Subject: 750 W servo motor for our 220 V drive

Hello,

We build drives and motors for packaging and woodworking machines, and need an AC servo motor to go with our 220 V three-phase drive. We plan 20,000 a year. It needs no brake.

It must give 750 W: 2.4 N m continuously at 3000 rpm, and 7.1 N m at peak. The air is up to 40 °C, and customers bolt the motor to an aluminium plate at least 300 mm square and 12 mm thick. Belts pull the shaft sideways with 390 N at the middle of the key, and couplings push it inward with 150 N. Slow feeds must run smoothly. The body must be IP65; the plugs sit under covers.

The mounting face is fixed: 80 mm square, spigot 70 h7 by 3 mm, four 6.5 mm holes on a 90 mm circle. Customers put M6 socket screws in from the motor side with a straight key. The shaft is 19 h6 and ends 35 mm from the face, with a 6 x 6 x 25 mm key.

Behind the face we have 175 mm. On one side the motor may rise to 55 mm from the shaft's axis; on the other three it must stay within the 80 mm square. It should weigh no more than 3.5 kg.

The drive expects two short leads, one with a 4-way plug for power and earth, the other with a 15-way plug for feedback, both at 4.2 mm pitch. Feedback is 2500 lines with index and commutation signals, on 5 V. Leads get torn in service, so either must be replaceable without opening the winding or disturbing the feedback setting. People also lift motors by a lead, so each must hold the motor's weight.

We have presses, machining, grinding, heat treatment, moulding, winding, impregnation and painting lines. Our regular suppliers cover castings, forgings, profiles, sheet metal, sintered parts, rubber, electronics and standard parts.

Regards,
Product management, motors

## Design

**1. What the rating asks for**

2.4 N m x 314 rad/s = 754 W. Four cases size the motor: continuous heat, 7.1 N m of peak torque, 390 N on the shaft 19.5 mm ahead of the face, and about 30 N of motor weight on one lead.

**2. Eight poles inside an 80 mm square**

- An induction motor of this power weighs about 10 kg, so I choose a permanent-magnet synchronous motor.
- The stator is 75 mm outside, 46 mm in the bore and 60 mm long. Four poles would double the flux per pole and the yoke, from 4.2 to 8.4 mm, and leave 4.6 of the 8.8 mm slot depth. Eight poles keep the copper.
- With 12 slots, cogging repeats 24 times a turn; with 18 it repeats 72 times, in smaller steps. I take 18.
- The magnets are N38SH, 3 mm thick and 40 degrees wide, which is two slot pitches. A 0.3 mm glass band holds them and leaves a 0.9 mm air gap.
- I estimate 0.69 mWb a pole. The yoke then carries 0.345 mWb / (4.245 x 60 mm x 0.97) = 1.40 T. Two teeth of 3.8 mm carry 0.69 mWb / (2 x 3.8 x 60 mm x 0.97) = 1.56 T on average.

**3. A winding for 220 V**

Eighteen coils of 26 turns give 156 turns a phase. With 0.64 mWb of fundamental flux, the line voltage is 1.732 x 4.44 x 66.7 Hz x 156 x 0.945 x 0.64 mWb = 48 V per 1000 rpm, or about 145 V at 3000 rpm. That leaves the drive room to push current. The torque constant is about 0.8 N m/A, so 2.4 N m takes 3 A cold.

The wire is 0.67 mm, 0.74 over its enamel. It fills a layer to 26 x 0.74² / 19.25 = 74%. PET film lines each slot, parts its two layers and closes its mouth; more film parts the coils outside the stack.

**4. Getting 116 W out through a 1.7 mm wall**

Hot, I estimate 79 W in the copper, 22 W in the iron and 15 W of friction. At an estimated 2 W/K into air and plate, the case reaches 40 + 116 / 2 = 98 °C. The winding lies 79 x 0.5 = 40 K above it.

A die-cast pot was the other choice. One degree of draft over 95 mm takes 1.7 mm, but only 2.5 mm stands between a 75 mm bore and the 80 mm square. An extrusion needs no draft, and its cooling grooves come free. They deepen toward the corners, where the round bore leaves more metal. The housing is 79.4 mm across, to leave room for its coat and tolerances, and keeps 1.7 mm under the grooves.

The housing is shrunk on with 0.09 mm of interference. Aluminium outgrows steel, so heat eases this fit; a 12 mm band of retaining compound in the middle holds the peak torque at 189 N / 2835 mm² = 0.07 MPa. A pin only clocks the stator.

**5. Keeping the shaft end still**

The bearings stand 87.5 mm apart, and the belt pulls 32 mm ahead of the front one. That one carries 390 x 119.5 / 87.5 = 533 N. A 6204 suits the 19 mm shaft; with 150 N of thrust its equivalent load is about 0.6 kN, good for some 50,000 h of fatigue life at 3000 rpm. Its grease may age sooner at 98 °C, and that life has yet to be worked out.

The front bearing is fixed and the 6202 at the rear floats. Fixing the rear one instead would pass the frame's growth to the shaft end. A wave washer preloads both bearings and lets the frame outgrow the shaft by 87.5 x 11e-6 x 80 K = 0.08 mm. The front seat in aluminium is 0.02 mm tight and opens near 60 °C, so retaining compound holds that ring too.

**6. Feedback on the shaft's tail**

A bought 48 mm encoder with its own bearings sits on a 9 mm, 1:10 taper, drawn on by one M4 screw. A bracket and coupling would eat into the 20 mm of length still free. Its spring plate takes up thermal growth, and slots let it turn to the rotor's electrical zero.

**7. Leads that can be pulled and replaced**

Two cable glands would need one plug of each lead fitted after threading. I use one moulded cover over a slit rubber seal, so finished leads are laid in. A sleeve crimped 7.6 mm square on each lead bears on a rib over about 17 mm²: 30 / 17 = 1.8 MPa.

Inside the cap both leads end in latching plugs, and the earth core in a screwed lug. The phase plug meets a header that stands through the rear shield, so lead cores never enter the winding's chamber.

**8. Closing the body**

Three O-rings of 1 mm cord are squeezed to 0.75 mm at the flange, shield and cap. An FKM lip seal runs ahead of the front bearing. Stops under the outlet cover set its gasket from 1 to 0.8 mm.

**Making 20,000 a year**

- Front flange, rear shield, encoder cap: die-cast A380, machined at seats and joints, powder coated. Drafted walls suit their short depths.
- Housing: extruded 6063-T6, sawn, bored, tapped, e-coated.
- Stator and rotor sheets: 0.5 mm M400-50A from progressive dies; half-sheared pegs lock them into packs.
- Shaft: C45, turned, milled, hardened under the seal, ground.
- Balance rings: turned 6061-T6, drilled during balancing.
- Outlet cover: PA6-GF30 V0. Board carrier: PBT-GF30 V0. Shaft guard: LDPE. All injection moulded.
- Outlet seal: compression-moulded NBR.
- Slot films, phase papers, insulating disc: PET, die-cut or formed hot.
- Connection board: FR4, etched.
- Bought: magnets, wire, bearings, encoder, seals, circlips, plugs, leads, screws.

**Order of assembly**

1. Line and wind the stator pack, add papers, carrier and connection board, and varnish.
2. Press the pin into the housing, heat it to 180 °C, and slide in the pack with compound on its middle.
3. Press rings and rotor pack onto the shaft; bond and band the magnets; balance; fit the rear bearing.
4. Bond the front bearing into the flange and fit its circlip. Press in the rotor, then fit the shaft circlip and lip seal.
5. Guide the wound housing over the rotor and screw it to the flange.
6. Fit the shield over the header, then mount the encoder and set it to zero.
7. Pass both leads through the windows of seal and cap, screw down the earth lug, plug them in, close the cap, lay the leads in the seal, and screw on the cover.
8. Test, then add key, labels, guard and tie.

To change a lead, remove cover and cap. The encoder and winding stay untouched.

**Check against the brief**

- 2.4 N m at 3000 rpm in 40 °C air: to be tested. The estimates give a 98 °C case against 100 °C for the NBR seals and the encoder, and a 138 °C winding against 155 °C. The PET film is bought in a grade qualified for 155 °C. The lip seal heats itself by rubbing, by more than the 2 K left to NBR, so it is FKM, at a higher price. The encoder's own 5 V x 0.12 A = 0.6 W is not in these estimates. Its temperature in the closed cap must be calculated before release; beyond 100 °C it needs a hotter grade. If tests find the case itself beyond 100 °C, the other seals must be FKM too.
- Hot case: at 98 °C it burns at a touch, so the nameplate carries a hot-surface sign, and the manual asks for a barrier where hands can reach the motor. The barrier must stand well clear, as a close guard could use up the 2 K left to the encoder.
- 7.1 N m peak: to be tested. Hot magnets are weaker, so the drive must allow about 10 A at peak and 3.4 A continuously; I have yet to ask whether it does. The peak is briefly above the 9 A rating of the power contacts, so both power plugs and the header need contacts rated for 10 A.
- 390 N sideways: met. The shaft's highest bending stress is about 16 MPa. At the circlip groove, 390 x 25 / 673 = 14.5 MPa; a notch factor of 3 makes it 44, against some 250 MPa for C45 in rotating bending.
- 150 N inward: met in strength, as the land behind the front bearing's circlip shears only above 20 kN. It exceeds the preload, so the shaft moves back by the front bearing's end play.
- Smooth slow running: to be tested.
- Body IP65: to be tested. The plugs are not sealed.
- Mounting face, shaft and key: met. M6 heads clear the body by 0.3 mm, and the warning label in one corner by 0.2 mm. Tolerance and coat could take 0.25 mm, so the housing's corner cuts need a closer tolerance.
- 175 mm behind the face: met, 155.
- 55 mm on one side: met, 49.8 at the outlet cover.
- 80 mm square elsewhere: met by each part, 79.9 at most. Play in the body screws lets a part turn out by 0.25 x 26.5 / 41.5 = 0.16 mm at a corner, so a jig must hold them square. Paint alone would take a flange 80 across about 0.1 mm outside, so flange, housing, shield and cap foot are 79.4 before coating. That leaves the housing 0.45 mm for tolerance and 0.05 for e-coat, and the castings 0.3 and 0.16 for powder. It costs the housing 0.3 mm of its thin wall.
- 3.5 kg: met by estimate, 3.0.
- Plugs and 2500-line feedback: met, with 4 and 15 ways at 4.2 mm pitch, and index, U, V and W on 5 V.
- Lead replacement: met.
- Motor's weight on a lead: to be tested. One corner of the cover under its sloping front is only 0.47 mm thick; it lies ahead of the seal. The slope must start 1 mm farther forward, which makes it about 1.15 mm.
- Still open: the wave washer is bought as 80 N, but its section suggests nearer 60; the supplier must show its load curve, or make it thicker. The cover's tapering counterbores leave only 0.15 mm round the screw heads, and must be widened by 0.2 mm.

design.py (build123d, millimetres) builds the pieces and their assembly, and ends with product, the parts list, where each made piece names the folder of its shop programs. Its other words: bodies: what moves as one, the first standing still; joins: how the copies of a body hold; joints: a tree, each at 0 in the pose drawn; loose: taken away before the rest moves; flexible: thin and springy; cables: drawn only; order: each copy with the way it comes from, and how far; show: about six seconds of the product at work; stands: false if it is held, hung or bolted down; mounted: what a wall, door or bench holds; in_place: wound, tied or threaded where it sits; yearly: how many are made in a year; spec: the ratings, loads, sizes and flows of such a product; drives: what moves each axis; tools: tool points with their payload. Part 1 of 2:

FILE: design.py
"""750 W AC servo motor, 80 mm frame: 2.4 N m at 3000 rpm, 2500-line encoder, no brake.

The motor's pieces are built about their own Z, which points to the shaft end, with Y up.
A name that ends in _AT is a place on the axis, counted from the mounting face.
"""

from math import cos, radians, sin, sqrt, tan

from build123d import *


# Frame
FRAME = 79.4  # coats and tolerances need the rest of the 80 mm square
HALF = FRAME / 2
RELIEF, RELIEF_STEP = 26.5, 3  # the corners are cut back for the heads of ISO 4762 M6 mounting screws
BODY_SCREW = (22, 35.2)
CAP_SCREW = (-23, BODY_SCREW[1])  # the top screw's head seats clear of the fillet at the outlet pad's root
HEAD_ROOM_D, HEAD_ROOM_DEPTH = 7.4, 4.3  # for ISO 4762 M4
M3, M4, M6 = 3, 4, 6
PITCH, TAP_DRILL = {M3: 0.5, M4: 0.7, M6: 1}, {M3: 2.5, M4: 3.3, M6: 5}
CLEAR_M3, CLEAR_M4 = 3.4, 4.5
LEAD_IN = 0.5
PLATE_DRAFT, FOOT_DRAFT, POCKET_DRAFT, CORE_DRAFT = 2, 2.5, 5, 2.7
STANDING = (Align.CENTER, Align.CENTER, Align.MIN)

# Registers and their O-rings
REGISTER_L, REGISTER_PLAY, REGISTER_WALL = 3.5, 0.04, 2.3
CORD = 1
CORD_GROOVE_W, CORD_GROOVE_DEPTH, CORD_GROOVE_FROM = 1.5, 0.75, 1

# Front flange: the usual face of 80 mm servo motors, spigot 70 h7 and four 6.5 holes on PCD 90
FLANGE_T, FLANGE_CORNER = 8, 4
SPIGOT_D, SPIGOT_H = 70, 3
MOUNT_PCD, MOUNT_D = 90, 6.5
RECESS_R, RECESS_DEPTH, RIB_W = (20.5, 31.5), 4, 4
FLANGE_WEB_AT = -4.5
FRONT_HUB_D, FRONT_HUB_AT = 54, -23
SEAL, SEAL_FIT = (20, 32, 5), 0.2  # lip seal, and the oversize of its rubber case
SEAL_AT, SEAL_LIP_D = -2.5, 29.5
FRONT_BEARING = (20, 47, 14)  # 6204, the fixed bearing
FRONT_BEARING_AT, FRONT_SEAT_D = -19.5, 46.98  # N7; retaining compound holds the ring when heat has opened the fit
FRONT_SHOULDER_D, FRONT_SHOULDER_L = 41, 1.5
BORE_CLIP_D, BORE_CLIP_T, BORE_CLIP_GROOVE = 49.5, 1.75, 1.85  # DIN 472, 47; the land behind it shears at over 20 kN
SHAFT_CLIP_D, SHAFT_CLIP_T, SHAFT_CLIP_GROOVE = 19, 1.2, 1.3  # DIN 471, 20

# Housing
HOUSING_AT, HOUSING_L = -FLANGE_T, 95
GROOVE_W = 2.3
GROOVES = [(7.3, 1), (11.9, 2), (16.4, 3.5), (21, 5.5)]  # from the middle of a side, depth
PORT_GROOVE_DEPTH = 1  # over a screw port
RIB_R = 0.45
FRONT_BORE_D, STATOR_D = 74, 75
PORT_THREAD, PORT_DEPTH = 11, 14
BOND_D, BOND_L, BOND_RAMP = 75.2, 12, 2  # a band in the middle of the stator's seat holds the retaining compound

# Rear shield
SHIELD_AT, SHIELD_T = HOUSING_AT - HOUSING_L, 7
SHIELD_WALL = 3
REAR_BEARING = (15, 35, 11)  # 6202, the floating bearing
REAR_BEARING_PLAY = 0.02
BALL = 0.3  # a ball's diameter, as a share of a bearing's outside less its bore
WAVE_ROOM = 1.5
REAR_BEARING_AT = SHIELD_AT - SHIELD_T + SHIELD_WALL + WAVE_ROOM
REAR_HUB_D, REAR_HUB_L, SHAFT_HOLE_D = 42, 9, 20
CAP_BORE_D = 68
ENCODER_PCD, ENCODER_BOSS_D, ENCODER_BOSS_L = 41.5, 6, 5.5  # the bosses end behind the board's carrier, clear of the end turns
ENCODER_SCREWS = [(side * ENCODER_PCD / 2, 0) for side in (1, -1)]
ENCODER_THREAD, ENCODER_HOLE = 6, 7
HEADER_ANGLE, HEADER_R = 70, 27.2  # the phase header stands through the shield, which so goes on one way only
HEADER_WINDOW = (16.4, 6.8, 2.6)  # length, width, corner radius
EARTH_ANGLE, EARTH_R, EARTH_BOSS_D = 35, 28, 8  # its top is milled and left bare
DISC_R, DISC_T = (24.6, 33.3), 0.25  # insulation on the floor, behind the board's solder joints
DOWEL, DOWEL_L, DOWEL_PROUD = (12, 36.5), 6, 2.5  # ISO 2338, clocks the cap
DOWEL_SEAT, DOWEL_HOLE_D, DOWEL_HOLE = 4.2, 3.1, 2.8  # its depth in the shield, and its hole in the cap

# Encoder cap
CAP_AT, CAP_L, FOOT_T = SHIELD_AT - SHIELD_T, 45, 4
CAP_D, CAP_EDGE_R, CAP_DRAFT = 71, 1.5, 0.8
CAP_ROOM_D, CAP_ROOM_DRAFT, CAP_END_T, CAP_BORE_L = 67.2, 1.6, 2.5, 4.5
PAD_W, PAD_TOP = 37, 37.5
OUTLET_AT = -137.5
OUTLET_SCREWS = (13, 28)  # along the axis, across it
OUTLET_THREAD, OUTLET_HOLE = 4.5, 5.5  # blind
WINDOW, WINDOW_X, WINDOW_R = (12, 18), -3, 3  # passes the leads' inner plugs

# Outlet cover and its seal: X forward from the middle of the four screws, Z up
COVER_REAR, COVER_BROW, COVER_MOUTH, COVER_NOSE = -11, 12.5, 15, 18
COVER_H, COVER_SIDE_H, COVER_NOSE_H, COVER_BAND_W = 11.5, 9, 3.5, 19
COVER_WALL, COVER_DRAFT = 1.6, 1.5
COVER_HEAD_D, COVER_GRIP = 6, 5.5
COVER_STOP_D, COVER_CORE_H = 5.2, 7.9
TUNNEL_W, TUNNEL_H, TUNNEL_DRAFT, COVER_RIB = 19.6, 9.5, 0.6, 1.3
GASKET_T, GASKET_SQUEEZED = 1, 0.8
GROMMET_L, GROMMET_ROOM = 4, 5.6  # the rest of its room is for the bulge
GROMMET_SQUEEZE, GROMMET_HOLE_D = 0.4, 5.5  # the rubber round the leads is squeezed by up to 29%
GROMMET_X = COVER_MOUTH - COVER_WALL - GROMMET_ROOM / 2
# A sleeve is crimped square on each lead; two ribs of the cover take its pull and push, and the walls beside it its twist
SLEEVE_W, SLEEVE_L, SLEEVE_BITE, SLEEVE_PLAY = 7.6, 4, 0.4, 0.35
SLEEVE_X = GROMMET_X - GROMMET_ROOM / 2 - COVER_RIB - (SLEEVE_L + SLEEVE_PLAY) / 2
SHEATH_END_X = SLEEVE_X - SLEEVE_L / 2
LEAD_D, LEAD_PITCH, LEAD_H, ARCH_W = 6, 9, 5.7, 6.3

# Shaft: 19 h6 with a DIN 6885 A key
SHAFT_D, SHAFT_L = 19, 35
SHOULDER_AT, SHOULDER_EDGE = 4.5, 0.2  # a hub stops here, 1.5 clear of the flange
END_THREAD, END_HOLE, END_CENTRE_D = 16, 21, 9.6  # centre hole DIN 332 D M6, to draw a hub on and hold it
KEY, KEY_AT, KEYWAY_DEPTH, KEYWAY_W = (25, 6, 6), 19.5, 3.5, 5.97  # P9
KEY_ANGLE = 145
JOURNAL_FIT, CORE_FIT = 0.01, 0.03  # k5 under the bearings; press fit of the rotor core
COLLAR_D, CORE_SEAT_D, ABUTMENT_D, NECK_D = 26, 22, 19, 12
TAPER_D, TAPER, TAPER_AT, TAIL_AT = 9, 1 / 10, -114, -129  # encoder taper
TAIL_THREAD, TAIL_HOLE = 8, 11
GRIND_RELIEF, SEAT_SPARE = (1.1, 0.2), 1  # the core's seat has room for a pack that is two sheets long

# Stator: 18 slots
SHEET_T, SHEETS = 0.5, 120
# Half-sheared pegs lock each sheet into the pits of the next, so that both cores leave their dies as packs
LOCK_D, LOCK_H, LOCK_FIT = 1.6, 0.25, 0.02
STATOR_LOCKS, ROTOR_LOCKS = (34.5, 6, 10), (15, 4, 22.5)  # radius, count, first angle
STACK_L = SHEETS * SHEET_T
STACK_AT = -30
STACK_END_AT = STACK_AT - STACK_L
STATOR_BORE_D, SLOTS, TOOTH_W, YOKE = 46, 18, 3.8, 4.2
SLOT_MOUTH, TIP_R, WEDGE_R = 2, 23.7, 24.5
STATOR_FIT = 0.09  # the housing is shrunk on at 180 C, where it has 0.19 of play
# The pin, ISO 2338, is pressed in first, under the nameplate; the pack's notch runs along it as on a key
PIN_D, PIN_L, PIN_HOLE_D, PIN_AT = 3, 4, 2.98, -75
NOTCH_W, NOTCH_FLOOR = PIN_D + 0.5, HALF - PIN_L - 0.2
LINER_T, FILM_T, CUFF = 0.25, 0.2, 2
# Wedge and separator each cap one layer, with legs that lap the liner; a layer has 19 mm2, which its 26 wires fill to 74%
WEDGE_BACK, WEDGE_TIP, SEPARATOR_BACK, SEPARATOR_TIP = 24.15, 26.9, 28.65, 30.7
CHANNEL_R, CHANNEL_PLAY = 0.4, 0.05
SLOT_LEAN = radians(180 / SLOTS)
SLOT_CENTRE = (STATOR_D / 2 - YOKE + TOOTH_W / 2) / (1 + sin(SLOT_LEAN))
SLOT_R = SLOT_CENTRE * sin(SLOT_LEAN) - TOOTH_W / 2
# The end turns are pressed to shape, 2 clear of all earthed metal
FRONT_TURNS = [(24.2, 2.5), (34.3, 2.5), (34.9, 6), (34.9, 14.5, 1.5), (29.5, 14.5, 1.5), (29.5, 5.5), (24.2, 4.5)]  # radius, from the stack, corner
REAR_TURNS_R, REAR_TURNS_FROM, REAR_TURNS_TO = (24.2, 33.2), 2.5, 9.5
# At both ends a paper lies between each coil and the next, slanting as they do
PAPER_OFFSET, PAPER_FROM, PAPER_CORNER = 21, 3, 0.8
FRONT_PAPER = [(24, PAPER_FROM), (35, PAPER_FROM), (35, 15), (29, 15), (29, 6), (24, 6)]  # radius, from the stack
REAR_PAPER = [(24, PAPER_FROM), (33.1, PAPER_FROM), (33.1, REAR_TURNS_TO), (24, REAR_TURNS_TO)]

# Connection board and its carrier
CARRIER_AT = STACK_END_AT - REAR_TURNS_TO
CARRIER_T, CARRIER_SKIRT, STANDOFF_H, STANDOFF_D = 1.5, 5, 1.5, 4
CARRIER_SKIRT_T = 1.25
# Three legs stand on the stack and centre in the housing; the first has a key in the stack's notch
LEG_R, LEG_W, LEG_FROM, LEG_ANGLES, LEG_KEY_L = (34.2, 37.35), 3.4, 1, (90, 210, 330), 1.5
BOARD_R, BOARD_T = (24.7, 33.8), 1.2  # its bore passes the shield's two bosses
BOARD_AT = CARRIER_AT - CARRIER_T - STANDOFF_H - BOARD_T
PEG_R, PEG_D, PEG_ANGLES = 30, 2, (-10, 160, 220)
REST_ANGLES = (HEADER_ANGLE - 22, HEADER_ANGLE + 22)  # under the board, where the plug is pushed in
JOINT_H, WIRE_HOLE_D = 1.2, 1  # the winding ends are clipped and soldered this high on the board's rear face
WINDING_END_R, WINDING_HOLE_D = 27.5, 2.5
WINDING_ENDS = {"U1": 30, "V1": 135, "W1": 110, "U2": 315, "V2": 285, "W2": 255}

# Rotor: 8 poles
POLES, CORE_D, CORE_LUG = 8, 37.6, (1.5, 1.5)
CORE_HOLE_R, CORE_HOLE_D = 15, 3.6
CORE_KEYWAY_W, CORE_KEYWAY_FLOOR, CORE_KEYWAY_ENDS = 3, 9.7, (STACK_END_AT - 6, STACK_AT)
CORE_TAB_W, CORE_TAB_TIP = CORE_KEYWAY_W - 0.05, CORE_KEYWAY_FLOOR + 0.15
MAGNET_T, MAGNET_ARC, TILES, GLUE_LINE = 3, 40, 3, 0.03  # an arc of two slot pitches cogs least
MAGNET_L = STACK_L / TILES - 0.2
BAND_T = 0.3
RING_D, RING_T, RING_BORE_D = 43, 2.5, CORE_SEAT_D - 0.02  # still 0.03 tight at 100 C
RING_LAND_D, RING_RELIEF = 27, 0.4  # outside its land a ring clears the pegs and the magnets' ends

# Encoder, a bought unit
ENCODER_D, ENCODER_GAP, ENCODER_L = 48, 7, 22
# The spring plate's ears are cranked: its ring stands clear of the shield, and gives about 20 N a mm either way
SPRING_PLATE_T, SPRING_RING_R, SPRING_LIFT, SPRING_ARM_W = 0.3, (12, 15), 2, 6
ENCODER_HUB_D, ENCODER_HUB_AT, ENCODER_HUB_END_AT = 14, -114.5, -135
SOCKET_ANGLE, SOCKET_R, SOCKET_AT = 106, 26.5, -128
WASHER_T, LUG_T, LUG_L, LUG_REACH = 0.5, 0.8, 7, 5.5
ENCODER = "incremental encoder 48 mm, 2500 lines with U V W for 8 poles, 5 V 120 mA, line driver, taper bore 9, spring plate, 16-way socket, 100 C"

# Shaft guard
GUARD_AT, GUARD_L, GUARD_WALL, GUARD_DRAFT = SHOULDER_AT, 37, 0.8, 0.6
GUARD_BRIM_D, GUARD_GRIP, GUARD_TRAVEL = 35, 0.2, 50

# Labels: length, width, corner radius
LABEL_T = 0.1
NAMEPLATE, NAMEPLATE_AT = (50, 28, 2), -54
CODE_LABEL, CODE_LABEL_AT = (8, 9, 0.3), -15
WARNING_LABEL, WARNING_LABEL_AT, WARNING_LABEL_SIDE = (44, 8, 0.5), -76, -35
WARNING_TAB = (4, 6)  # to peel it off by

# Plugs and tie
CONTACT_PITCH = 4.2
HOOD_SCREW = (5, 10)
HOOD_T, HOOD_SINK = 11, 1.5
CORE_WIRE_D, BUNDLE_D = 1.8, 2.8
# The keyed, latching plugs inside the cap and their sockets: length, width, height of the socket
HEADER, SOCKET = (13.8, 5.4, 10), (11, 5, 8)
SOCKET_WALL, SOCKET_PLAY, PLUG_NOSE, PLUG_BODY = 0.8, 0.1, 6, 6
CATCH_H, CATCH_L, LATCH_W, LATCH_T = 0.6, 1.6, 2.4, 0.8
HEADER_PIN_D, HEADER_PIN_TAIL, HEADER_PIN_TIP, HEADER_HOLE_D = 0.9, 1, -1.5, 1.1
CONTACT_D, CONTACT_ENDS, CRIMP_AT = 2.4, (-5, 5), 2  # from the socket's mouth
HEADER_UNIT = "3-way keyed board header, 4.2 pitch, 600 V 9 A, 130 C"
PLUG_UNIT = "3-way keyed crimp plug with latch and contacts, 4.2 pitch, 600 V 9 A"
TIE_W, TIE_T = 3.6, 1
STRANDS = {"encoder out": (0, -5.3), "power out": (-3.1, 0), "encoder back": (3.1, 0), "power back": (0, 5.3)}
# Each lead's line: from the outlet to the tie, round the loop, from the tie to the plug
POWER_LEAD = ([(-105, 4, 84), (-87, 6, 86), (-69, 8, 89), (-51, 13, 97)],
              [(-18, 36, 96), (0, 49, 82), (10, 62, 63), (12, 75, 40), (9, 90, 21), (-1, 110, 14), (-14, 127, 22),
               (-26, 132, 42), (-31, 119, 63), (-32, 97, 76), (-34, 79, 83), (-28, 48, 97)],
              [(-59, 13, 103), (-77, 2, 102), (-95, -4, 99), (-123, -15, 99), (-149, -20, 94)])
ENCODER_LEAD = ([(-105, -4, 84), (-85, -4, 88), (-67, -1, 92), (-49, 8, 93)],
                [(-10, 32, 90), (10, 36, 80), (21, 43, 61), (22, 57, 38), (16, 71, 19), (4, 90, 11), (-6, 117, 8),
                 (-12, 142, 20), (-14, 153, 47), (-14, 143, 68), (-14, 117, 78), (-19, 98, 79), (-25, 73, 83), (-26, 50, 90)],
                [(-63, 14, 97), (-76, 4, 95), (-95, -12, 94), (-109, -21, 91), (-140, -26, 81), (-157, -21, 72)])


def polar(r, angle):
    return r * cos(radians(angle)), r * sin(radians(angle))


def lean(height, angle):
    """How far a face with this draft moves over a height."""
    return abs(height) * tan(radians(angle))


def pinwheel(point):
    """A point and its three quarter turns about the axis."""
    x, y = point
    return [(x, y), (-y, x), (-x, -y), (y, -x)]


def mount_holes():
    return pinwheel(polar(MOUNT_PCD / 2, 45))


def lock_points(radius, count, first):
    return [polar(radius, first + 360 * k / count) for k in range(count)]


def half_section(points):
    """A closed section for revolving about Z, from (radius, z) or (radius, z, corner radius)."""
    with BuildSketch(Plane.XZ) as section:
        with BuildLine():
            Polyline(*[p[:2] for p in points], close=True)
        make_face()
        for r, z, radius in (p for p in points if len(p) == 3):
            fillet(section.vertices().sort_by_distance((r, z, 0))[0], radius)
    return section.sketch


def drafted(sketch, height, angle):
    """The sketch drawn out by a height, with sides that lean in by a draft angle."""
    prisms = []
    for outline in sketch.faces():
        with BuildPart(mode=Mode.PRIVATE) as prism:
            extrude(outline, height, dir=(0, 0, 1))
            draft([face for face in prism.faces() if abs(face.normal_at().Z) < 0.5], Plane(outline.center(), z_dir=(0, 0, height)), angle)
        prisms.append(prism.part)
    return prisms


def ring_section(inner_d, outer_d, z0, z1):
    return half_section([(inner_d / 2, z0), (outer_d / 2, z0), (outer_d / 2, z1), (inner_d / 2, z1)])


def register_section(bore_d, z, way):
    """A ring that centres in a bore, with its O-ring groove and lead-in; it rises from z along way."""
    r = (bore_d - REGISTER_PLAY) / 2
    floor, inner = bore_d / 2 - CORD_GROOVE_DEPTH, bore_d / 2 - REGISTER_WALL
    near, far = CORD_GROOVE_FROM, CORD_GROOVE_FROM + CORD_GROOVE_W
    points = [(inner - lean(REGISTER_L, POCKET_DRAFT), 0), (r, 0), (r, near), (floor, near), (floor, far), (r, far),
              (r, REGISTER_L - LEAD_IN), (r - LEAD_IN, REGISTER_L), (inner, REGISTER_L)]
    return half_section([(radius, z + way * height) for radius, height in points])


def register_inside(bore_d, depth):
    """The radius of a register's drafted inside, this far behind its root."""
    return bore_d / 2 - REGISTER_WALL - lean(REGISTER_L + depth, POCKET_DRAFT)


def body_corner():
    """One relieved corner of the body, from the right side to the top."""
    return [(HALF, RELIEF), (RELIEF + RELIEF_STEP, RELIEF), (RELIEF, RELIEF + RELIEF_STEP), (RELIEF, HALF)]


def body_outline():
    """The square with relieved corners that the shield and the cap's foot share."""
    with BuildSketch() as outline:
        Polygon(*[pinwheel(p)[k] for k in range(4) for p in body_corner()], align=None)
        fillet(outline.vertices().group_by(lambda v: round(Vector(v).length))[0], 2.5)
        fillet([v for v in outline.vertices() if max(abs(v.X), abs(v.Y)) > HALF - 0.01], 0.8)
    return outline.sketch


def flange_outline():
    with BuildSketch() as outline:
        Rectangle(FRAME, FRAME)
        chamfer(outline.vertices(), FLANGE_CORNER)
        fillet(outline.vertices(), 2.5)
    return outline.sketch


def make_front_flange():
    seat_r, seal_r, hub_r = FRONT_SEAT_D / 2, SEAL[1] / 2, FRONT_HUB_D / 2
    shoulder = FRONT_BEARING_AT + FRONT_BEARING[2]
    groove = FRONT_BEARING_AT - BORE_CLIP_GROOVE
    hub_root = hub_r + lean(FRONT_HUB_AT - FLANGE_WEB_AT, CORE_DRAFT)
    with BuildPart() as flange:
        add(drafted(Pos(0, 0, -FLANGE_T) * flange_outline(), FLANGE_T, PLATE_DRAFT))
        revolve(half_section([(0, 0), (SPIGOT_D / 2, 0), (SPIGOT_D / 2, SPIGOT_H - LEAD_IN), (SPIGOT_D / 2 - LEAD_IN, SPIGOT_H), (0, SPIGOT_H)]), Axis.Z)
        revolve(register_section(FRONT_BORE_D, -FLANGE_T, -1), Axis.Z)
        # Bearing hub, and the room round it
        revolve(half_section([(0, FRONT_HUB_AT), (hub_r, FRONT_HUB_AT), (hub_root, FLANGE_WEB_AT), (0, FLANGE_WEB_AT)]), Axis.Z)
        revolve(half_section([(hub_r + lean(FRONT_HUB_AT + FLANGE_T, CORE_DRAFT), -FLANGE_T), (register_inside(FRONT_BORE_D, 0), -FLANGE_T),
                              (register_inside(FRONT_BORE_D, FLANGE_T + FLANGE_WEB_AT), FLANGE_WEB_AT, 1.5), (hub_root, FLANGE_WEB_AT, 1.5)]), Axis.Z, mode=Mode.SUBTRACT)
        # Four recesses between diagonal ribs
        with BuildSketch(Plane.XY.offset(SPIGOT_H), mode=Mode.PRIVATE) as recesses:
            Circle(RECESS_R[1])
            Circle(RECESS_R[0], mode=Mode.SUBTRACT)
            for angle in (45, -45):
                Rectangle(SPIGOT_D, RIB_W, rotation=angle, mode=Mode.SUBTRACT)
            fillet(recesses.vertices(), 1.6)
        add(drafted(recesses.sketch, -RECESS_DEPTH, POCKET_DRAFT), mode=Mode.SUBTRACT)
        fillet(flange.edges().filter_by_position(Axis.Z, SPIGOT_H - RECESS_DEPTH - 0.01, SPIGOT_H - RECESS_DEPTH + 0.01), 0.8)
        # Seats of the lip seal, the bearing and its circlip
        revolve(half_section([(0, SPIGOT_H), (seal_r + LEAD_IN, SPIGOT_H), (seal_r, SPIGOT_H - LEAD_IN), (seal_r, SEAL_AT), (SEAL_LIP_D / 2, SEAL_AT),
                              (SEAL_LIP_D / 2, shoulder + FRONT_SHOULDER_L), (FRONT_SHOULDER_D / 2, shoulder + FRONT_SHOULDER_L), (FRONT_SHOULDER_D / 2, shoulder),
                              (seat_r, shoulder), (seat_r, FRONT_BEARING_AT), (BORE_CLIP_D / 2, FRONT_BEARING_AT), (BORE_CLIP_D / 2, groove), (seat_r, groove),
                              (seat_r, FRONT_HUB_AT + LEAD_IN), (seat_r + LEAD_IN, FRONT_HUB_AT), (0, FRONT_HUB_AT)]), Axis.Z, mode=Mode.SUBTRACT)
        # Notches that sink the body screws under the mounting face
        with BuildSketch(mode=Mode.PRIVATE) as notches:
            with PolarLocations(0, 4):
                with Locations((BODY_SCREW[0], BODY_SCREW[1] + HEAD_ROOM_D / 2)):
                    SlotCenterToCenter(HEAD_ROOM_D, HEAD_ROOM_D + 2 * lean(HEAD_ROOM_DEPTH, POCKET_DRAFT), rotation=90)
        add(drafted(notches.sketch, -HEAD_ROOM_DEPTH, POCKET_DRAFT), mode=Mode.SUBTRACT)
        with Locations(*pinwheel(BODY_SCREW)):
            Hole(CLEAR_M4 / 2)
        with Locations(*mount_holes()):
            Hole(MOUNT_D / 2)
    return flange.part


def housing_corners():
    """The corners of the extruded section. The top keeps a plain band for the nameplate."""
    corners = []
    for side in range(4):
        grooves = GROOVES[2:] if side == 1 else GROOVES
        row = [(-offset, depth) for offset, depth in reversed(grooves)] + grooves
        row[0] = (row[0][0], PORT_GROOVE_DEPTH)
        for offset, depth in row:
            low, high = offset - GROOVE_W / 2, offset + GROOVE_W / 2
            corners += [pinwheel(p)[side] for p in ((HALF, low), (HALF - depth, low), (HALF - depth, high), (HALF, high))]
        corners += [pinwheel(p)[side] for p in body_corner()]
    return corners


def bond_band():
    """The band for the retaining compound, from front to rear, as (radius, z)."""
    middle, half = STACK_AT - STACK_L / 2, BOND_L / 2
    return [(STATOR_D / 2, middle + half + BOND_RAMP), (BOND_D / 2, middle + half), (BOND_D / 2, middle - half), (STATOR_D / 2, middle - half - BOND_RAMP)]


def make_housing():
    front, rear, step = FRONT_BORE_D / 2, STATOR_D / 2, STACK_AT - HOUSING_AT
    band = [(r, z - HOUSING_AT) for r, z in bond_band()]
    with BuildPart() as housing:
        with BuildSketch() as profile:
            Polygon(*housing_corners(), align=None)
            fillet(profile.vertices(), RIB_R)
        extrude(amount=-HOUSING_L)
        # The stator stops on the step between the two bores
        revolve(half_section([(0, 0), (front + LEAD_IN, 0), (front, -LEAD_IN), (front, step), (rear, step), *band, (rear, LEAD_IN - HOUSING_L),
                              (rear + LEAD_IN, -HOUSING_L), (0, -HOUSING_L)]), Axis.Z, mode=Mode.SUBTRACT)
        for z, way in ((0, -1), (-HOUSING_L, 1)):
            for amount, d in ((PORT_THREAD, M4), (PORT_DEPTH, TAP_DRILL[M4])):
                with BuildSketch(Plane.XY.offset(z)):
                    with Locations(*pinwheel(BODY_SCREW)):
                        Circle(d / 2)
                extrude(amount=way * amount, mode=Mode.SUBTRACT)
        with Locations(Plane((0, HALF, PIN_AT - HOUSING_AT), z_dir=(0, 1, 0))):
            Hole(PIN_HOLE_D / 2, PIN_L)
    return housing.part


def header_window():
    with BuildSketch() as window:
        with Locations(polar(HEADER_R, HEADER_ANGLE)):
            RectangleRounded(*HEADER_WINDOW, rotation=HEADER_ANGLE + 90)
    return window.sketch


def make_rear_shield():
    floor, hub_r, seat_r = SHIELD_WALL - SHIELD_T, REAR_HUB_D / 2, (REAR_BEARING[1] + REAR_BEARING_PLAY) / 2
    hub_root = hub_r + lean(REAR_HUB_L - floor, CORE_DRAFT)
    with BuildPart() as shield:
        add(drafted(Pos(0, 0, -SHIELD_T) * body_outline(), SHIELD_T, PLATE_DRAFT))
        revolve(register_section(STATOR_D, 0, 1), Axis.Z)
        revolve(register_section(CAP_BORE_D, -SHIELD_T, -1), Axis.Z)
        fillet(shield.edges().filter_by(GeomType.CIRCLE).filter_by(lambda edge: abs(edge.radius - register_inside(CAP_BORE_D, 0)) < 0.01), 0.8)
        # Bearing hub, and the room round it
        revolve(half_section([(0, floor), (hub_root, floor), (hub_r, REAR_HUB_L), (0, REAR_HUB_L)]), Axis.Z)
        revolve(half_section([(hub_r + lean(REAR_HUB_L, CORE_DRAFT), 0), (hub_root, floor, 1), (register_inside(STATOR_D, -floor), floor, 1),
                              (register_inside(STATOR_D, 0), 0)]), Axis.Z, mode=Mode.SUBTRACT)
        # Bosses for the encoder's screws and the earth screw
        with Locations(*[(x, y, floor) for x, y in ENCODER_SCREWS]):
            Cone(ENCODER_BOSS_D / 2 + lean(ENCODER_BOSS_L, POCKET_DRAFT), ENCODER_BOSS_D / 2, ENCODER_BOSS_L, align=STANDING)
        with Locations((*polar(EARTH_R, EARTH_ANGLE), -SHIELD_T - REGISTER_L)):
            Cone(EARTH_BOSS_D / 2, EARTH_BOSS_D / 2 + lean(REGISTER_L, POCKET_DRAFT), REGISTER_L, align=STANDING)
        revolve(half_section([(0, REAR_HUB_L), (seat_r + LEAD_IN, REAR_HUB_L), (seat_r, REAR_HUB_L - LEAD_IN), (seat_r, floor), (SHAFT_HOLE_D / 2, floor),
                              (SHAFT_HOLE_D / 2, -SHIELD_T), (0, -SHIELD_T)]), Axis.Z, mode=Mode.SUBTRACT)
        with BuildSketch(Plane.XY.offset(-SHIELD_T - REGISTER_L)):
            add(header_window())
        extrude(amount=SHIELD_T + REGISTER_L, mode=Mode.SUBTRACT)
        with BuildSketch(Plane.XY.offset(-SHIELD_T)):
            with Locations(DOWEL):
                Circle(PIN_HOLE_D / 2)
        extrude(amount=DOWEL_SEAT, mode=Mode.SUBTRACT)
        with Locations(Plane.XY.offset(-SHIELD_T).rotated((180, 0, 0))):
            with Locations(*[(x, -y) for x, y in pinwheel(BODY_SCREW)]):
                CounterBoreHole(CLEAR_M4 / 2, HEAD_ROOM_D / 2, HEAD_ROOM_DEPTH, SHIELD_T)
        with Locations(*pinwheel(CAP_SCREW), polar(EARTH_R, EARTH_ANGLE)):
            Hole(M3 / 2)
        for amount, d in ((ENCODER_THREAD, M3), (ENCODER_HOLE, TAP_DRILL[M3])):
            with BuildSketch(Plane.XY.offset(-SHIELD_T)):
                with Locations(*ENCODER_SCREWS):
                    Circle(d / 2)
            extrude(amount=amount, mode=Mode.SUBTRACT)
    return shield.part


def make_insulating_disc():
    """A ring that is open where the header passes."""
    with BuildPart() as disc:
        with BuildSketch():
            Circle(DISC_R[1])
            Circle(DISC_R[0], mode=Mode.SUBTRACT)
            Rectangle(HALF, HEADER_WINDOW[0], align=(Align.MIN, Align.CENTER), mode=Mode.SUBTRACT)
        extrude(amount=DISC_T)
    return disc.part


# The outlet's frame on the cap's pad
OUTLET = Plane(origin=(0, PAD_TOP, OUTLET_AT - CAP_AT), x_dir=(0, 0, 1), z_dir=(0, 1, 0))


def cap_room_section():
    """The cored inside of the cap."""
    r, end = CAP_ROOM_D / 2, CAP_END_T - CAP_L
    return half_section([(0, 0), (r, 0), (r - lean(end, CAP_ROOM_DRAFT), end, 1.5), (0, end)])


def pad_outline():
    """The pad for the outlet, seen from above; its sides have the cap's draft."""
    root, end = PAD_W / 2 + lean(CAP_L - FOOT_T, CAP_DRAFT), PAD_W / 2
    with BuildSketch(Plane.XZ.offset(-PAD_TOP)) as pad:
        Polygon((-root, -FOOT_T), (-end, -CAP_L), (end, -CAP_L), (root, -FOOT_T), align=None)
        fillet(pad.vertices().group_by(Axis.Y)[0], CAP_EDGE_R + 1)
    return pad.sketch


def cap_outside():
    """Foot, cup and pad as one solid."""
    root = CAP_D / 2 + lean(CAP_L - FOOT_T, CAP_DRAFT)
    with BuildPart(mode=Mode.PRIVATE) as body:
        add(drafted(body_outline(), -FOOT_T, FOOT_DRAFT))
        revolve(half_section([(0, 0), (root + 1.5, 0), (root + 1.5, -FOOT_T), (root, -FOOT_T, 0.8), (CAP_D / 2, -CAP_L, CAP_EDGE_R), (0, -CAP_L)]), Axis.Z)
        extrude(pad_outline(), PAD_TOP / 2, dir=(0, -1, 0))
        fillet(body.edges().filter_by(GeomType.BSPLINE).sort_by(SortBy.LENGTH)[-2:], 0.8)
    return body.part


def make_encoder_cap():
    bore = CAP_BORE_D / 2
    with BuildPart() as cap:
        add(cap_outside())
        revolve(cap_room_section(), Axis.Z, mode=Mode.SUBTRACT)
        revolve(half_section([(0, 0), (bore + LEAD_IN, 0), (bore, -LEAD_IN), (bore, -CAP_BORE_L), (0, -CAP_BORE_L)]), Axis.Z, mode=Mode.SUBTRACT)
        with Locations(*pinwheel(CAP_SCREW)):
            Hole(CLEAR_M3 / 2, FOOT_T)
        with Locations(DOWEL):
            Hole(DOWEL_HOLE_D / 2, DOWEL_HOLE)
        with BuildSketch(OUTLET):
            with Locations((WINDOW_X, 0)):
                RectangleRounded(*WINDOW, WINDOW_R)
        extrude(amount=-PAD_TOP / 3, mode=Mode.SUBTRACT)
        chamfer(cap.faces().filter_by(Plane.XZ).sort_by(SortBy.AREA)[-1].inner_wires().edges(), LEAD_IN)
        for amount, d in ((OUTLET_THREAD, M3), (OUTLET_HOLE, TAP_DRILL[M3])):
            with BuildSketch(OUTLET):
                with GridLocations(*OUTLET_SCREWS, 2, 2):
                    Circle(d / 2)
            extrude(amount=-amount, mode=Mode.SUBTRACT)
    return cap.part


def outlet_outline():
    """The cover's footprint: two horns guide the leads out of the mouth."""
    with BuildSketch() as outline:
        with Locations(((COVER_REAR + COVER_NOSE) / 2, 0)):
            RectangleRounded(COVER_NOSE - COVER_REAR, PAD_W, 2.5)
        with Locations((COVER_MOUTH, 0)):
            Rectangle(COVER_NOSE, TUNNEL_W + 2 * COVER_WALL, align=(Align.MIN, Align.CENTER), mode=Mode.SUBTRACT)
        fillet([v for v in outline.vertices() if abs(abs(v.Y) - TUNNEL_W / 2 - COVER_WALL) < 0.01], 1.5)
    return outline.sketch


def cover_rooms():
    """The rooms of the cores, the two sleeves and the grommet; what stands between them are the ribs."""
    rear, rib = COVER_REAR + COVER_WALL, SHEATH_END_X - SLEEVE_PLAY / 2 - COVER_RIB
    with BuildSketch() as rooms:
        with Locations((rear, 0)):
            RectangleRounded(rib - rear, TUNNEL_W, 1.5, align=(Align.MIN, Align.CENTER))
        with Locations((SLEEVE_X, 0)):
            with GridLocations(0, LEAD_PITCH, 1, 2):
                RectangleRounded(SLEEVE_L + SLEEVE_PLAY, SLEEVE_W + SLEEVE_PLAY, 0.3)
        with Locations((GROMMET_X, 0)):
            RectangleRounded(GROMMET_ROOM, TUNNEL_W, 0.6)
    return rooms.sketch


def lead_arches():
    """The leads' way through both ribs and the front wall, open downward."""
    top = LEAD_H - GASKET_SQUEEZED
    with BuildSketch(Plane.YZ.offset(WINDOW_X)) as arches:
        with GridLocations(LEAD_PITCH, 0, 2, 1):
            Trapezoid(ARCH_W + 2 * lean(top, TUNNEL_DRAFT), top, 90 - TUNNEL_DRAFT, align=(Align.CENTER, Align.MIN))
            with Locations((0, top)):
                Circle(ARCH_W / 2)
    return arches.sketch


# The cover's sloping front
BROW = Plane((COVER_BROW, 0, COVER_H), z_dir=(COVER_H - COVER_NOSE_H, 0, COVER_NOSE - COVER_BROW))


def make_outlet_cover():
    side = OUTLET_SCREWS[1] / 2
    with BuildPart() as cover:
        add(drafted(outlet_outline(), COVER_H, COVER_DRAFT))
        # The shoulders fall from a flat band to both sides, and the brow falls to the nose
        with BuildSketch(Plane.YZ):
            for way in (1, -1):
                Polygon(*[(way * COVER_BAND_W / 2, COVER_H), (way * PAD_W / 2, COVER_SIDE_H), (way * PAD_W / 2, COVER_H)][::way], align=None)
        extrude(amount=COVER_NOSE, both=True, mode=Mode.SUBTRACT)
        split(bisect_by=BROW, keep=Keep.BOTTOM)
        add(drafted(cover_rooms(), TUNNEL_H, TUNNEL_DRAFT), mode=Mode.SUBTRACT)
        extrude(lead_arches(), COVER_NOSE - WINDOW_X, dir=(1, 0, 0), mode=Mode.SUBTRACT)
        # Cores between the screws and ahead of them; their roof follows the brow
        with BuildSketch(mode=Mode.PRIVATE) as cores:
            with GridLocations(0, 2 * side, 1, 2):
                RectangleRounded(OUTLET_SCREWS[0] - COVER_HEAD_D - 2 * 1.2, 5, 1)
                with Locations((COVER_BROW + 0.3, 0)):
                    RectangleRounded(4, 5, 1)
        add([split(prism, BROW.offset(-COVER_WALL), Keep.BOTTOM, mode=Mode.PRIVATE) for prism in drafted(cores.sketch, COVER_CORE_H, COVER_DRAFT)], mode=Mode.SUBTRACT)
        with GridLocations(*OUTLET_SCREWS, 2, 2):
            # The screws draw these stops down on the pad, which sets the gasket's squeeze
            with Locations((0, 0, -GASKET_SQUEEZED)):
                Cone(COVER_STOP_D / 2 - lean(GASKET_SQUEEZED, COVER_DRAFT), COVER_STOP_D / 2, GASKET_SQUEEZED, align=STANDING)
                Cone(CLEAR_M3 / 2 + lean(COVER_GRIP, 1), CLEAR_M3 / 2, COVER_GRIP + GASKET_SQUEEZED, align=STANDING, mode=Mode.SUBTRACT)
            with Locations((0, 0, COVER_GRIP)):
                Cone(COVER_HEAD_D / 2 - lean(COVER_H - COVER_GRIP, 1), COVER_HEAD_D / 2, COVER_H - COVER_GRIP, align=STANDING, mode=Mode.SUBTRACT)
    return cover.part


def make_outlet_seal():
    """A gasket and, on it, the grommet that the cover squeezes round both leads."""
    # A knife slits the grommet from above to each hole, so that a finished lead is laid in; the squeeze shuts the slits, which are left out
    top = GASKET_SQUEEZED + TUNNEL_H + GROMMET_SQUEEZE
    with BuildPart() as seal:
        with BuildSketch():
            add(outlet_outline())
            with Locations((WINDOW_X, 0)):
                RectangleRounded(*WINDOW, WINDOW_R, mode=Mode.SUBTRACT)
            with GridLocations(*OUTLET_SCREWS, 2, 2):
                Circle(COVER_STOP_D / 2 + 0.1, mode=Mode.SUBTRACT)
        extrude(amount=GASKET_T)
        with BuildSketch(Plane.YZ.offset(GROMMET_X)):
            with Locations((0, GASKET_T)):
                Trapezoid(TUNNEL_W + GROMMET_SQUEEZE, top - GASKET_T, 90 - TUNNEL_DRAFT, align=(Align.CENTER, Align.MIN))
            with Locations((0, LEAD_H)):
                with GridLocations(LEAD_PITCH, 0, 2, 1):
                    Circle(GROMMET_HOLE_D / 2, mode=Mode.SUBTRACT)
        extrude(amount=GROMMET_L / 2, both=True)
    return seal.part


def taper_r(z):
    return (TAPER_D + (z - TAPER_AT) * TAPER) / 2


def shaft_front():
    """The outside from the shaft end back to the collar, as (radius, z)."""
    end, journal = SHAFT_D / 2, (FRONT_BEARING[0] + JOURNAL_FIT) / 2
    return [(end - 1, SHAFT_L), (end, SHAFT_L - 1), (end, SHOULDER_AT), (journal - SHOULDER_EDGE, SHOULDER_AT), (journal, SHOULDER_AT - SHOULDER_EDGE),
            (journal, FRONT_BEARING_AT), (COLLAR_D / 2 - 0.3, FRONT_BEARING_AT), (COLLAR_D / 2, FRONT_BEARING_AT - 0.3)]


def shaft_rear():
    """The outside from the tail forward to the collar, as (radius, z)."""
    journal, seat = (REAR_BEARING[0] + JOURNAL_FIT) / 2, (CORE_SEAT_D + CORE_FIT) / 2
    shoulder, seat_end = REAR_BEARING_AT + REAR_BEARING[2], STACK_END_AT - RING_T - SEAT_SPARE
    return [(taper_r(TAIL_AT) - 0.3, TAIL_AT), (taper_r(TAIL_AT + 0.3), TAIL_AT + 0.3), (TAPER_D / 2, TAPER_AT), (TAPER_D / 2, TAPER_AT + 2), (NECK_D / 2, TAPER_AT + 3.5),
            (NECK_D / 2, REAR_BEARING_AT - 1), (journal - 0.5, REAR_BEARING_AT - 1), (journal, REAR_BEARING_AT), (journal, shoulder), (ABUTMENT_D / 2, shoulder),
            (ABUTMENT_D / 2, seat_end - LEAD_IN), (seat - 0.3, seat_end - LEAD_IN), (seat, seat_end), (seat, STACK_AT + RING_T), (COLLAR_D / 2, STACK_AT + RING_T)]


def shaft_reliefs():
    """Run-outs for the grinding wheel at the four shoulders, as (diameter, rear edge)."""
    width, depth = GRIND_RELIEF
    return [(SHAFT_D - 2 * depth, SHOULDER_AT), (FRONT_BEARING[0] - 2 * depth, FRONT_BEARING_AT), (CORE_SEAT_D - 2 * depth, STACK_AT + RING_T - width),
            (REAR_BEARING[0] - 2 * depth, REAR_BEARING_AT + REAR_BEARING[2] - width)]


def make_shaft():
    groove = FRONT_BEARING_AT + FRONT_BEARING[2]
    end_hole = [(0, SHAFT_L - END_HOLE), (TAP_DRILL[M6] / 2, SHAFT_L - END_HOLE), (TAP_DRILL[M6] / 2, SHAFT_L - END_THREAD), (M6 / 2, SHAFT_L - END_THREAD),
                (M6 / 2, SHAFT_L - lean((END_CENTRE_D - M6) / 2, 60)), (END_CENTRE_D / 2, SHAFT_L)]
    with BuildPart() as shaft:
        revolve(half_section([*end_hole, *shaft_front(), *reversed(shaft_rear()),
                              (M4 / 2, TAIL_AT), (M4 / 2, TAIL_AT + TAIL_THREAD), (TAP_DRILL[M4] / 2, TAIL_AT + TAIL_THREAD), (TAP_DRILL[M4] / 2, TAIL_AT + TAIL_HOLE), (0, TAIL_AT + TAIL_HOLE)]), Axis.Z)
        for d, z in shaft_reliefs():
            revolve(ring_section(d, d + 2, z, z + GRIND_RELIEF[0]), Axis.Z, mode=Mode.SUBTRACT)
        revolve(ring_section(SHAFT_CLIP_D, COLLAR_D, groove, groove + SHAFT_CLIP_GROOVE), Axis.Z, mode=Mode.SUBTRACT)
        with BuildSketch(Plane.YZ.offset(SHAFT_D / 2)):
            with Locations((0, KEY_AT)):
                SlotOverall(KEY[0], KEYWAY_W, rotation=90)
        extrude(amount=-KEYWAY_DEPTH, mode=Mode.SUBTRACT)
        # Keyway of the rotor core, open to the rear
        with BuildSketch(Plane.YZ.offset(CORE_KEYWAY_FLOOR)):
            SlotCenterPoint((0, sum(CORE_KEYWAY_ENDS) / 2), (0, STACK_AT), CORE_KEYWAY_W)
        extrude(amount=COLLAR_D / 2, mode=Mode.SUBTRACT)
    return shaft.part


def slot_half_width(x, inset=0):
    """Half a slot's width at x from the axis; the teeth beside it are parallel."""
    return x * tan(SLOT_LEAN) - (TOOTH_W / 2 + inset) / cos(SLOT_LEAN)


def slot_shape(start, inset=0):
    """The pear of a slot that lies along +X, from x = start to its round bottom."""
    r = SLOT_R - inset
    x, y = SLOT_CENTRE - r * sin(SLOT_LEAN), r * cos(SLOT_LEAN)
    with BuildSketch() as pear:
        with BuildLine():
            Polyline((x, y), (start, slot_half_width(start, inset)), (start, -slot_half_width(start, inset)), (x, -y))
            ThreePointArc((x, -y), (SLOT_CENTRE + r, 0), (x, y))
        make_face()
    return pear.sketch


def slot_mouth():
    """The opening between two tooth tips, and the shoulders that hold the wedge."""
    half = [(STATOR_BORE_D / 2 - 1, SLOT_MOUTH / 2), (TIP_R, SLOT_MOUTH / 2), (WEDGE_R, slot_half_width(WEDGE_R))]
    return [(x, -y) for x, y in half] + half[::-1]


def make_stator_lamination():
    with BuildPart() as sheet:
        with BuildSketch():
            Circle((STATOR_D + STATOR_FIT) / 2)
            Circle(STATOR_BORE_D / 2, mode=Mode.SUBTRACT)
            with PolarLocations(0, SLOTS):
                add(slot_shape(WEDGE_R), mode=Mode.SUBTRACT)
                Polygon(*slot_mouth(), align=None, mode=Mode.SUBTRACT)
            # The notch runs on the pin, which clocks the stator
            with Locations((0, NOTCH_FLOOR)):
                RectangleRounded(NOTCH_W, PIN_L, 0.3, align=(Align.CENTER, Align.MIN), mode=Mode.SUBTRACT)
        extrude(amount=SHEET_T)
        with Locations(*lock_points(*STATOR_LOCKS)):
            Cylinder((LOCK_D + LOCK_FIT) / 2, SHEET_T + LOCK_H, align=STANDING)
            Cylinder(LOCK_D / 2, LOCK_H, align=STANDING, mode=Mode.SUBTRACT)
    return sheet.part


def make_slot_liner():
    with BuildPart() as liner:
        with BuildSketch():
            add(slot_shape(WEDGE_R))
            add(slot_shape(TIP_R, LINER_T), mode=Mode.SUBTRACT)
        extrude(amount=STACK_L / 2 + CUFF, both=True)
    return liner.part


def lined_half_width(x):
    """Half the room inside the liner at x, along its legs or in its round bottom."""
    return slot_half_width(x, LINER_T) if x < SLOT_CENTRE else sqrt((SLOT_R - LINER_T) ** 2 - (x - SLOT_CENTRE) ** 2)


def channel_outline(back, tip, inset=0, run_on=0):
    """The outside of a channel that slides into the liner; with inset, its inside."""
    flare = (lined_half_width(tip) - lined_half_width(back)) / (tip - back)
    half = [(x, lined_half_width(back) + flare * (x - back) - CHANNEL_PLAY - inset) for x in (back + inset, tip + run_on)]
    with BuildSketch() as outline:
        Polygon(*[(x, -y) for x, y in half], *half[::-1], align=None)
        fillet(outline.vertices().group_by(Axis.X)[0], CHANNEL_R + LINER_T - inset)
    return outline.sketch


def film_channel(back, tip):
    with BuildPart() as channel:
        with BuildSketch():
            add(channel_outline(back, tip))
            add(channel_outline(back, tip, LINER_T), mode=Mode.SUBTRACT)
        extrude(amount=STACK_L / 2 + CUFF, both=True)
    return channel.part


def make_slot_wedge():
    return film_channel(WEDGE_BACK, WEDGE_TIP)


def make_slot_separator():
    return film_channel(SEPARATOR_BACK, SEPARATOR_TIP)

def coil_sides():
    """The two layers of a slot; the wires spread out again just past the channels' tips."""
    spread = 0.2
    with BuildSketch() as sides:
        add(slot_shape(WEDGE_TIP + spread, LINER_T))
        with Locations((SEPARATOR_BACK - CHANNEL_PLAY, 0)):
            Rectangle(SEPARATOR_TIP + spread - SEPARATOR_BACK + CHANNEL_PLAY, 2 * SLOT_R, align=(Align.MIN, Align.CENTER), mode=Mode.SUBTRACT)
        for back, tip in ((WEDGE_BACK, WEDGE_TIP), (SEPARATOR_BACK, SEPARATOR_TIP)):
            add(channel_outline(back, tip, LINER_T, spread))
    return sides.sketch


def paper_outline(corners):
    """A phase paper laid flat: along its slant, and from the stack."""
    return [(sqrt(r * r - PAPER_OFFSET ** 2), z) for r, z in corners]


def make_phase_paper(corners):
    with BuildPart() as paper:
        with BuildSketch() as outline:
            Polygon(*paper_outline(corners), align=None)
            fillet(outline.vertices(), PAPER_CORNER)
        extrude(amount=FILM_T)
    return paper.part


def make_front_phase_paper():
    return make_phase_paper(FRONT_PAPER)


def make_rear_phase_paper():
    return make_phase_paper(REAR_PAPER)


def paper_places(way):
    """Where the papers of the front (1) or rear (-1) end turns lie, from the middle of the stack."""
    seat = Plane((PAPER_OFFSET - way * FILM_T / 2, 0, way * STACK_L / 2), x_dir=(0, 1, 0), z_dir=(way, 0, 0))
    return [Rot(0, 0, 360 * k / SLOTS) * seat.location for k in range(SLOTS)]


def make_winding():
    # 18 coils of 26 turns of 0.67 wire, each over two slots and laced at both ends, are one solid here, joined under the phase papers
    half = STACK_L / 2
    inner, outer = REAR_TURNS_R
    with BuildPart(mode=Mode.PRIVATE) as gap:
        with Locations((PAPER_OFFSET, PAPER_FROM)):
            Box(PAPER_OFFSET, PAPER_OFFSET, FILM_T, align=(Align.CENTER, Align.MIN, Align.MIN))
    with BuildPart() as winding:
        revolve(half_section([(r, half + z, *corner) for r, z, *corner in FRONT_TURNS]), Axis.Z)
        revolve(half_section([(inner, -half - REAR_TURNS_FROM), (outer, -half - REAR_TURNS_FROM), (outer, -half - REAR_TURNS_TO, 2), (inner, -half - REAR_TURNS_TO, 2)]), Axis.Z)
        with Locations(*paper_places(1), *paper_places(-1)):
            add(gap.part, mode=Mode.SUBTRACT)
        with BuildSketch():
            with PolarLocations(0, SLOTS):
                add(coil_sides())
        extrude(amount=half + PAPER_FROM - 0.1, both=True)
    return winding.part


def make_board_carrier():
    """An insulating cup over the rear end turns, on three legs, with pegs and rests for the board."""
    inner, outer = REAR_TURNS_R[0], REAR_TURNS_R[1] + 0.05
    pegs = [polar(PEG_R, angle) for angle in PEG_ANGLES]
    with BuildPart() as carrier:
        revolve(half_section([(inner + lean(CARRIER_T, 1), 0), (inner, -CARRIER_T), (outer + CARRIER_SKIRT_T - 0.1, -CARRIER_T, 0.8), (outer + CARRIER_SKIRT_T, CARRIER_SKIRT),
                              (outer + 0.1, CARRIER_SKIRT), (outer, 0, 0.4)]), Axis.Z)
        with BuildSketch(Plane.XY.offset(CARRIER_SKIRT), mode=Mode.PRIVATE) as legs:
            with Locations(*[Rot(0, 0, angle) * Pos(LEG_R[0], 0) for angle in LEG_ANGLES]):
                RectangleRounded(LEG_R[1] - LEG_R[0], LEG_W, 0.3, align=(Align.MIN, Align.CENTER))
        for height in (REAR_TURNS_TO - CARRIER_SKIRT, LEG_FROM - CARRIER_SKIRT):
            add(drafted(legs.sketch, height, TUNNEL_DRAFT))
        with BuildSketch(Plane.XY.offset(REAR_TURNS_TO), mode=Mode.PRIVATE) as key:
            with Locations((0, NOTCH_FLOOR + 0.2)):
                RectangleRounded(NOTCH_W - 0.3, LEG_R[1] - NOTCH_FLOOR - 0.3, 0.3, align=(Align.CENTER, Align.MIN))
        add(drafted(key.sketch, LEG_KEY_L, POCKET_DRAFT))
        with Locations(*[(*polar(PEG_R, angle), -CARRIER_T - STANDOFF_H) for angle in PEG_ANGLES + REST_ANGLES]):
            Cone(STANDOFF_D / 2 - lean(STANDOFF_H, 2), STANDOFF_D / 2, STANDOFF_H, align=STANDING)
        with BuildSketch(Plane.XY.offset(-CARRIER_T - STANDOFF_H)):
            with Locations(*pegs):
                Circle(PEG_D / 2)
        extrude(amount=-BOARD_T - 0.6)
        chamfer(carrier.edges().group_by(Axis.Z)[0], 0.3)
        with Locations(*[polar(WINDING_END_R, angle) for angle in WINDING_ENDS.values()]):
            Hole(WINDING_HOLE_D / 2)
    return carrier.part


def header_pins():
    return {phase: tuple(Vector(HEADER_R, k * CONTACT_PITCH).rotate(Axis.Z, HEADER_ANGLE))[:2] for phase, k in (("U", -1), ("V", 0), ("W", 1))}


def make_connection_board():
    with BuildPart() as board:
        with BuildSketch():
            Circle(BOARD_R[1])
            Circle(BOARD_R[0], mode=Mode.SUBTRACT)
            with Locations(*[polar(PEG_R, angle) for angle in PEG_ANGLES]):
                Circle(PEG_D / 2 + 0.05, mode=Mode.SUBTRACT)
            with Locations(*header_pins().values()):
                Circle(HEADER_HOLE_D / 2, mode=Mode.SUBTRACT)
            with Locations(*[polar(WINDING_END_R, angle) for angle in WINDING_ENDS.values()]):
                Circle(WIRE_HOLE_D / 2, mode=Mode.SUBTRACT)
        extrude(amount=BOARD_T)
    return board.part


def make_rotor_lamination():
    with BuildPart() as sheet:
        with BuildSketch():
            Circle(CORE_D / 2)
            # Lugs space the magnets; the holes lie under the poles' middles, where there is least flux
            with PolarLocations(CORE_D / 2, POLES, 180 / POLES):
                RectangleRounded(2 * CORE_LUG[1], CORE_LUG[0], 0.3)
            with PolarLocations(CORE_HOLE_R, POLES):
                Circle(CORE_HOLE_D / 2, mode=Mode.SUBTRACT)
            Circle(CORE_SEAT_D / 2, mode=Mode.SUBTRACT)
            # The tab keys the sheet to the shaft and lines up the lugs
            with Locations((CORE_TAB_TIP, 0)):
                RectangleRounded(2, CORE_TAB_W, 0.3, align=(Align.MIN, Align.CENTER))
        extrude(amount=SHEET_T)
        with Locations(*lock_points(*ROTOR_LOCKS)):
            Cylinder((LOCK_D + LOCK_FIT) / 2, SHEET_T + LOCK_H, align=STANDING)
            Cylinder(LOCK_D / 2, LOCK_H, align=STANDING, mode=Mode.SUBTRACT)
    return sheet.part


def make_magnet():
    with BuildPart() as magnet:
        revolve(Rot(0, 0, -MAGNET_ARC / 2) * ring_section(CORE_D + 2 * GLUE_LINE, CORE_D + 2 * MAGNET_T, -MAGNET_L / 2, MAGNET_L / 2), Axis.Z, MAGNET_ARC)
    return magnet.part


def make_magnet_band():
    with BuildPart() as band:
        revolve(ring_section(CORE_D + 2 * MAGNET_T, CORE_D + 2 * (MAGNET_T + BAND_T), 0, STACK_L), Axis.Z)
    return band.part


def make_balance_ring():
    with BuildPart() as ring:
        revolve(ring_section(RING_BORE_D, RING_D, 0, RING_T), Axis.Z)
        chamfer(ring.edges().filter_by(GeomType.CIRCLE).group_by(Axis.Z)[-1] + ring.edges().filter_by(GeomType.CIRCLE).group_by(SortBy.RADIUS)[0], 0.3)
        revolve(half_section([(RING_LAND_D / 2, 0), (RING_D / 2, 0), (RING_D / 2, RING_RELIEF), (RING_LAND_D / 2 + RING_RELIEF, RING_RELIEF)]), Axis.Z, mode=Mode.SUBTRACT)
    return ring.part


def guard_section(wall):
    """The guard's mouth, with the channel for the key, grown by a wall. The bore narrows, and the shaft springs it open."""
    grow = wall + lean(SHAFT_L - 1 - GUARD_AT, GUARD_DRAFT)
    with BuildSketch() as section:
        Circle((SHAFT_D - GUARD_GRIP) / 2 + grow)
        Rectangle(SHAFT_D / 2 - KEYWAY_DEPTH + KEY[2] + 0.1 + grow, KEY[1] + 0.2 + 2 * grow, align=(Align.MIN, Align.CENTER))
        fillet(section.vertices().group_by(Axis.X)[-1], 0.2 + grow)
        fillet(section.vertices().group_by(Axis.X)[0], 0.8)
    return section.sketch


def make_shaft_guard():
    with BuildPart() as guard:
        add(drafted(guard_section(GUARD_WALL), GUARD_L, GUARD_DRAFT))
        fillet(guard.edges().group_by(Axis.Z)[-1], 0.5)
        Cylinder(GUARD_BRIM_D / 2, GUARD_WALL, align=STANDING)
        fillet(guard.faces().filter_by(Plane.XY).sort_by(Axis.Z)[1].inner_wires()[0].edges(), 0.4)
        add(drafted(guard_section(0), GUARD_L - GUARD_WALL, GUARD_DRAFT), mode=Mode.SUBTRACT)
    return guard.part


# Bought parts


def make_inner_ring(bore, outside, width):
    with BuildPart() as ring:
        revolve(ring_section(bore, bore + 0.32 * (outside - bore), 0, width), Axis.Z)
        with Locations((0, 0, width / 2)):
            Torus((bore + outside) / 4, BALL * (outside - bore) / 2 + 0.02, mode=Mode.SUBTRACT)
    return ring.part


def make_outer_ring(bore, outside, width):
    # Balls, cage and both seals are one with the outer ring
    with BuildPart() as ring:
        revolve(ring_section(bore + 0.34 * (outside - bore), outside, 0, width), Axis.Z)
        chamfer(ring.edges().filter_by(GeomType.CIRCLE).group_by(SortBy.RADIUS)[-1], 0.3)
        for z in (0, width):
            revolve(ring_section(bore, bore + 0.75 * (outside - bore), z - 0.3, z + 0.3), Axis.Z, mode=Mode.SUBTRACT)
        with Locations((0, 0, width / 2)):
            Torus((bore + outside) / 4, BALL * (outside - bore) / 2)
    return ring.part


def make_shaft_circlip():
    r = SHAFT_CLIP_D / 2
    with BuildPart() as clip:
        with BuildSketch():
            with Locations((-0.6, 0)):
                Circle(r + 2)
            with Locations((r + 2, 2.8), (r + 2, -2.8)):
                Circle(2)
                Circle(1, mode=Mode.SUBTRACT)
            Circle(r, mode=Mode.SUBTRACT)
            Rectangle(2 * r, 2, align=(Align.MIN, Align.CENTER), mode=Mode.SUBTRACT)
        extrude(amount=SHAFT_CLIP_T)
    return clip.part


def make_bore_circlip():
    r = BORE_CLIP_D / 2
    eyes = [polar(r - 3.6, angle) for angle in (20, -20)]
    with BuildPart() as clip:
        with BuildSketch():
            Circle(r)
            with Locations((1, 0)):
                Circle(r - 3.4, mode=Mode.SUBTRACT)
            with Locations(*eyes):
                Circle(2.8)
                Circle(1.25, mode=Mode.SUBTRACT)
            Rectangle(2 * r, 11, align=(Align.MIN, Align.CENTER), mode=Mode.SUBTRACT)
        extrude(amount=BORE_CLIP_T)
    return clip.part


def make_wave_washer():
    # Three waves, squeezed from 3 to their room; drawn only 0.1 into each seat
    inner, outer, thickness, steps = 14.5, REAR_BEARING[1] / 2 - 0.3, 0.4, 8
    rise = WAVE_ROOM + 0.2 - thickness
    heights = [rise * (1 - cos(radians(360 * k / steps))) / 2 - 0.1 for k in range(steps + 1)]
    with BuildPart() as wave:
        loft([Rot(0, 0, 120 * k / steps) * ring_section(2 * inner, 2 * outer, z, z + thickness) for k, z in enumerate(heights)])
    with BuildPart() as washer:
        with PolarLocations(0, 3):
            add(wave.part)
    return washer.part


def make_lip_seal():
    # Its open side faces out, so that oil and water press the lip on; steel insert and garter spring are one with it
    shaft, outer, width = SEAL[0] / 2, (SEAL[1] + SEAL_FIT) / 2, SEAL[2]
    with BuildPart() as seal:
        revolve(half_section([(outer - 0.4, 0), (outer, 0.6), (outer, width), (outer - 1.4, width), (outer - 1.4, 1.4), (shaft + 2, 1.4), (shaft + 2, width - 0.5),
                              (shaft + 0.7, width - 0.5), (shaft - 0.4, width - 1.4), (shaft + 0.8, 2), (shaft + 0.8, 0)]), Axis.Z)
    return seal.part


def make_o_ring(bore_d):
    """Stretched into its groove, where floor and bore squeeze it alike."""
    with BuildPart() as ring:
        Torus((bore_d - CORD_GROOVE_DEPTH) / 2, CORD / 2)
    return ring.part
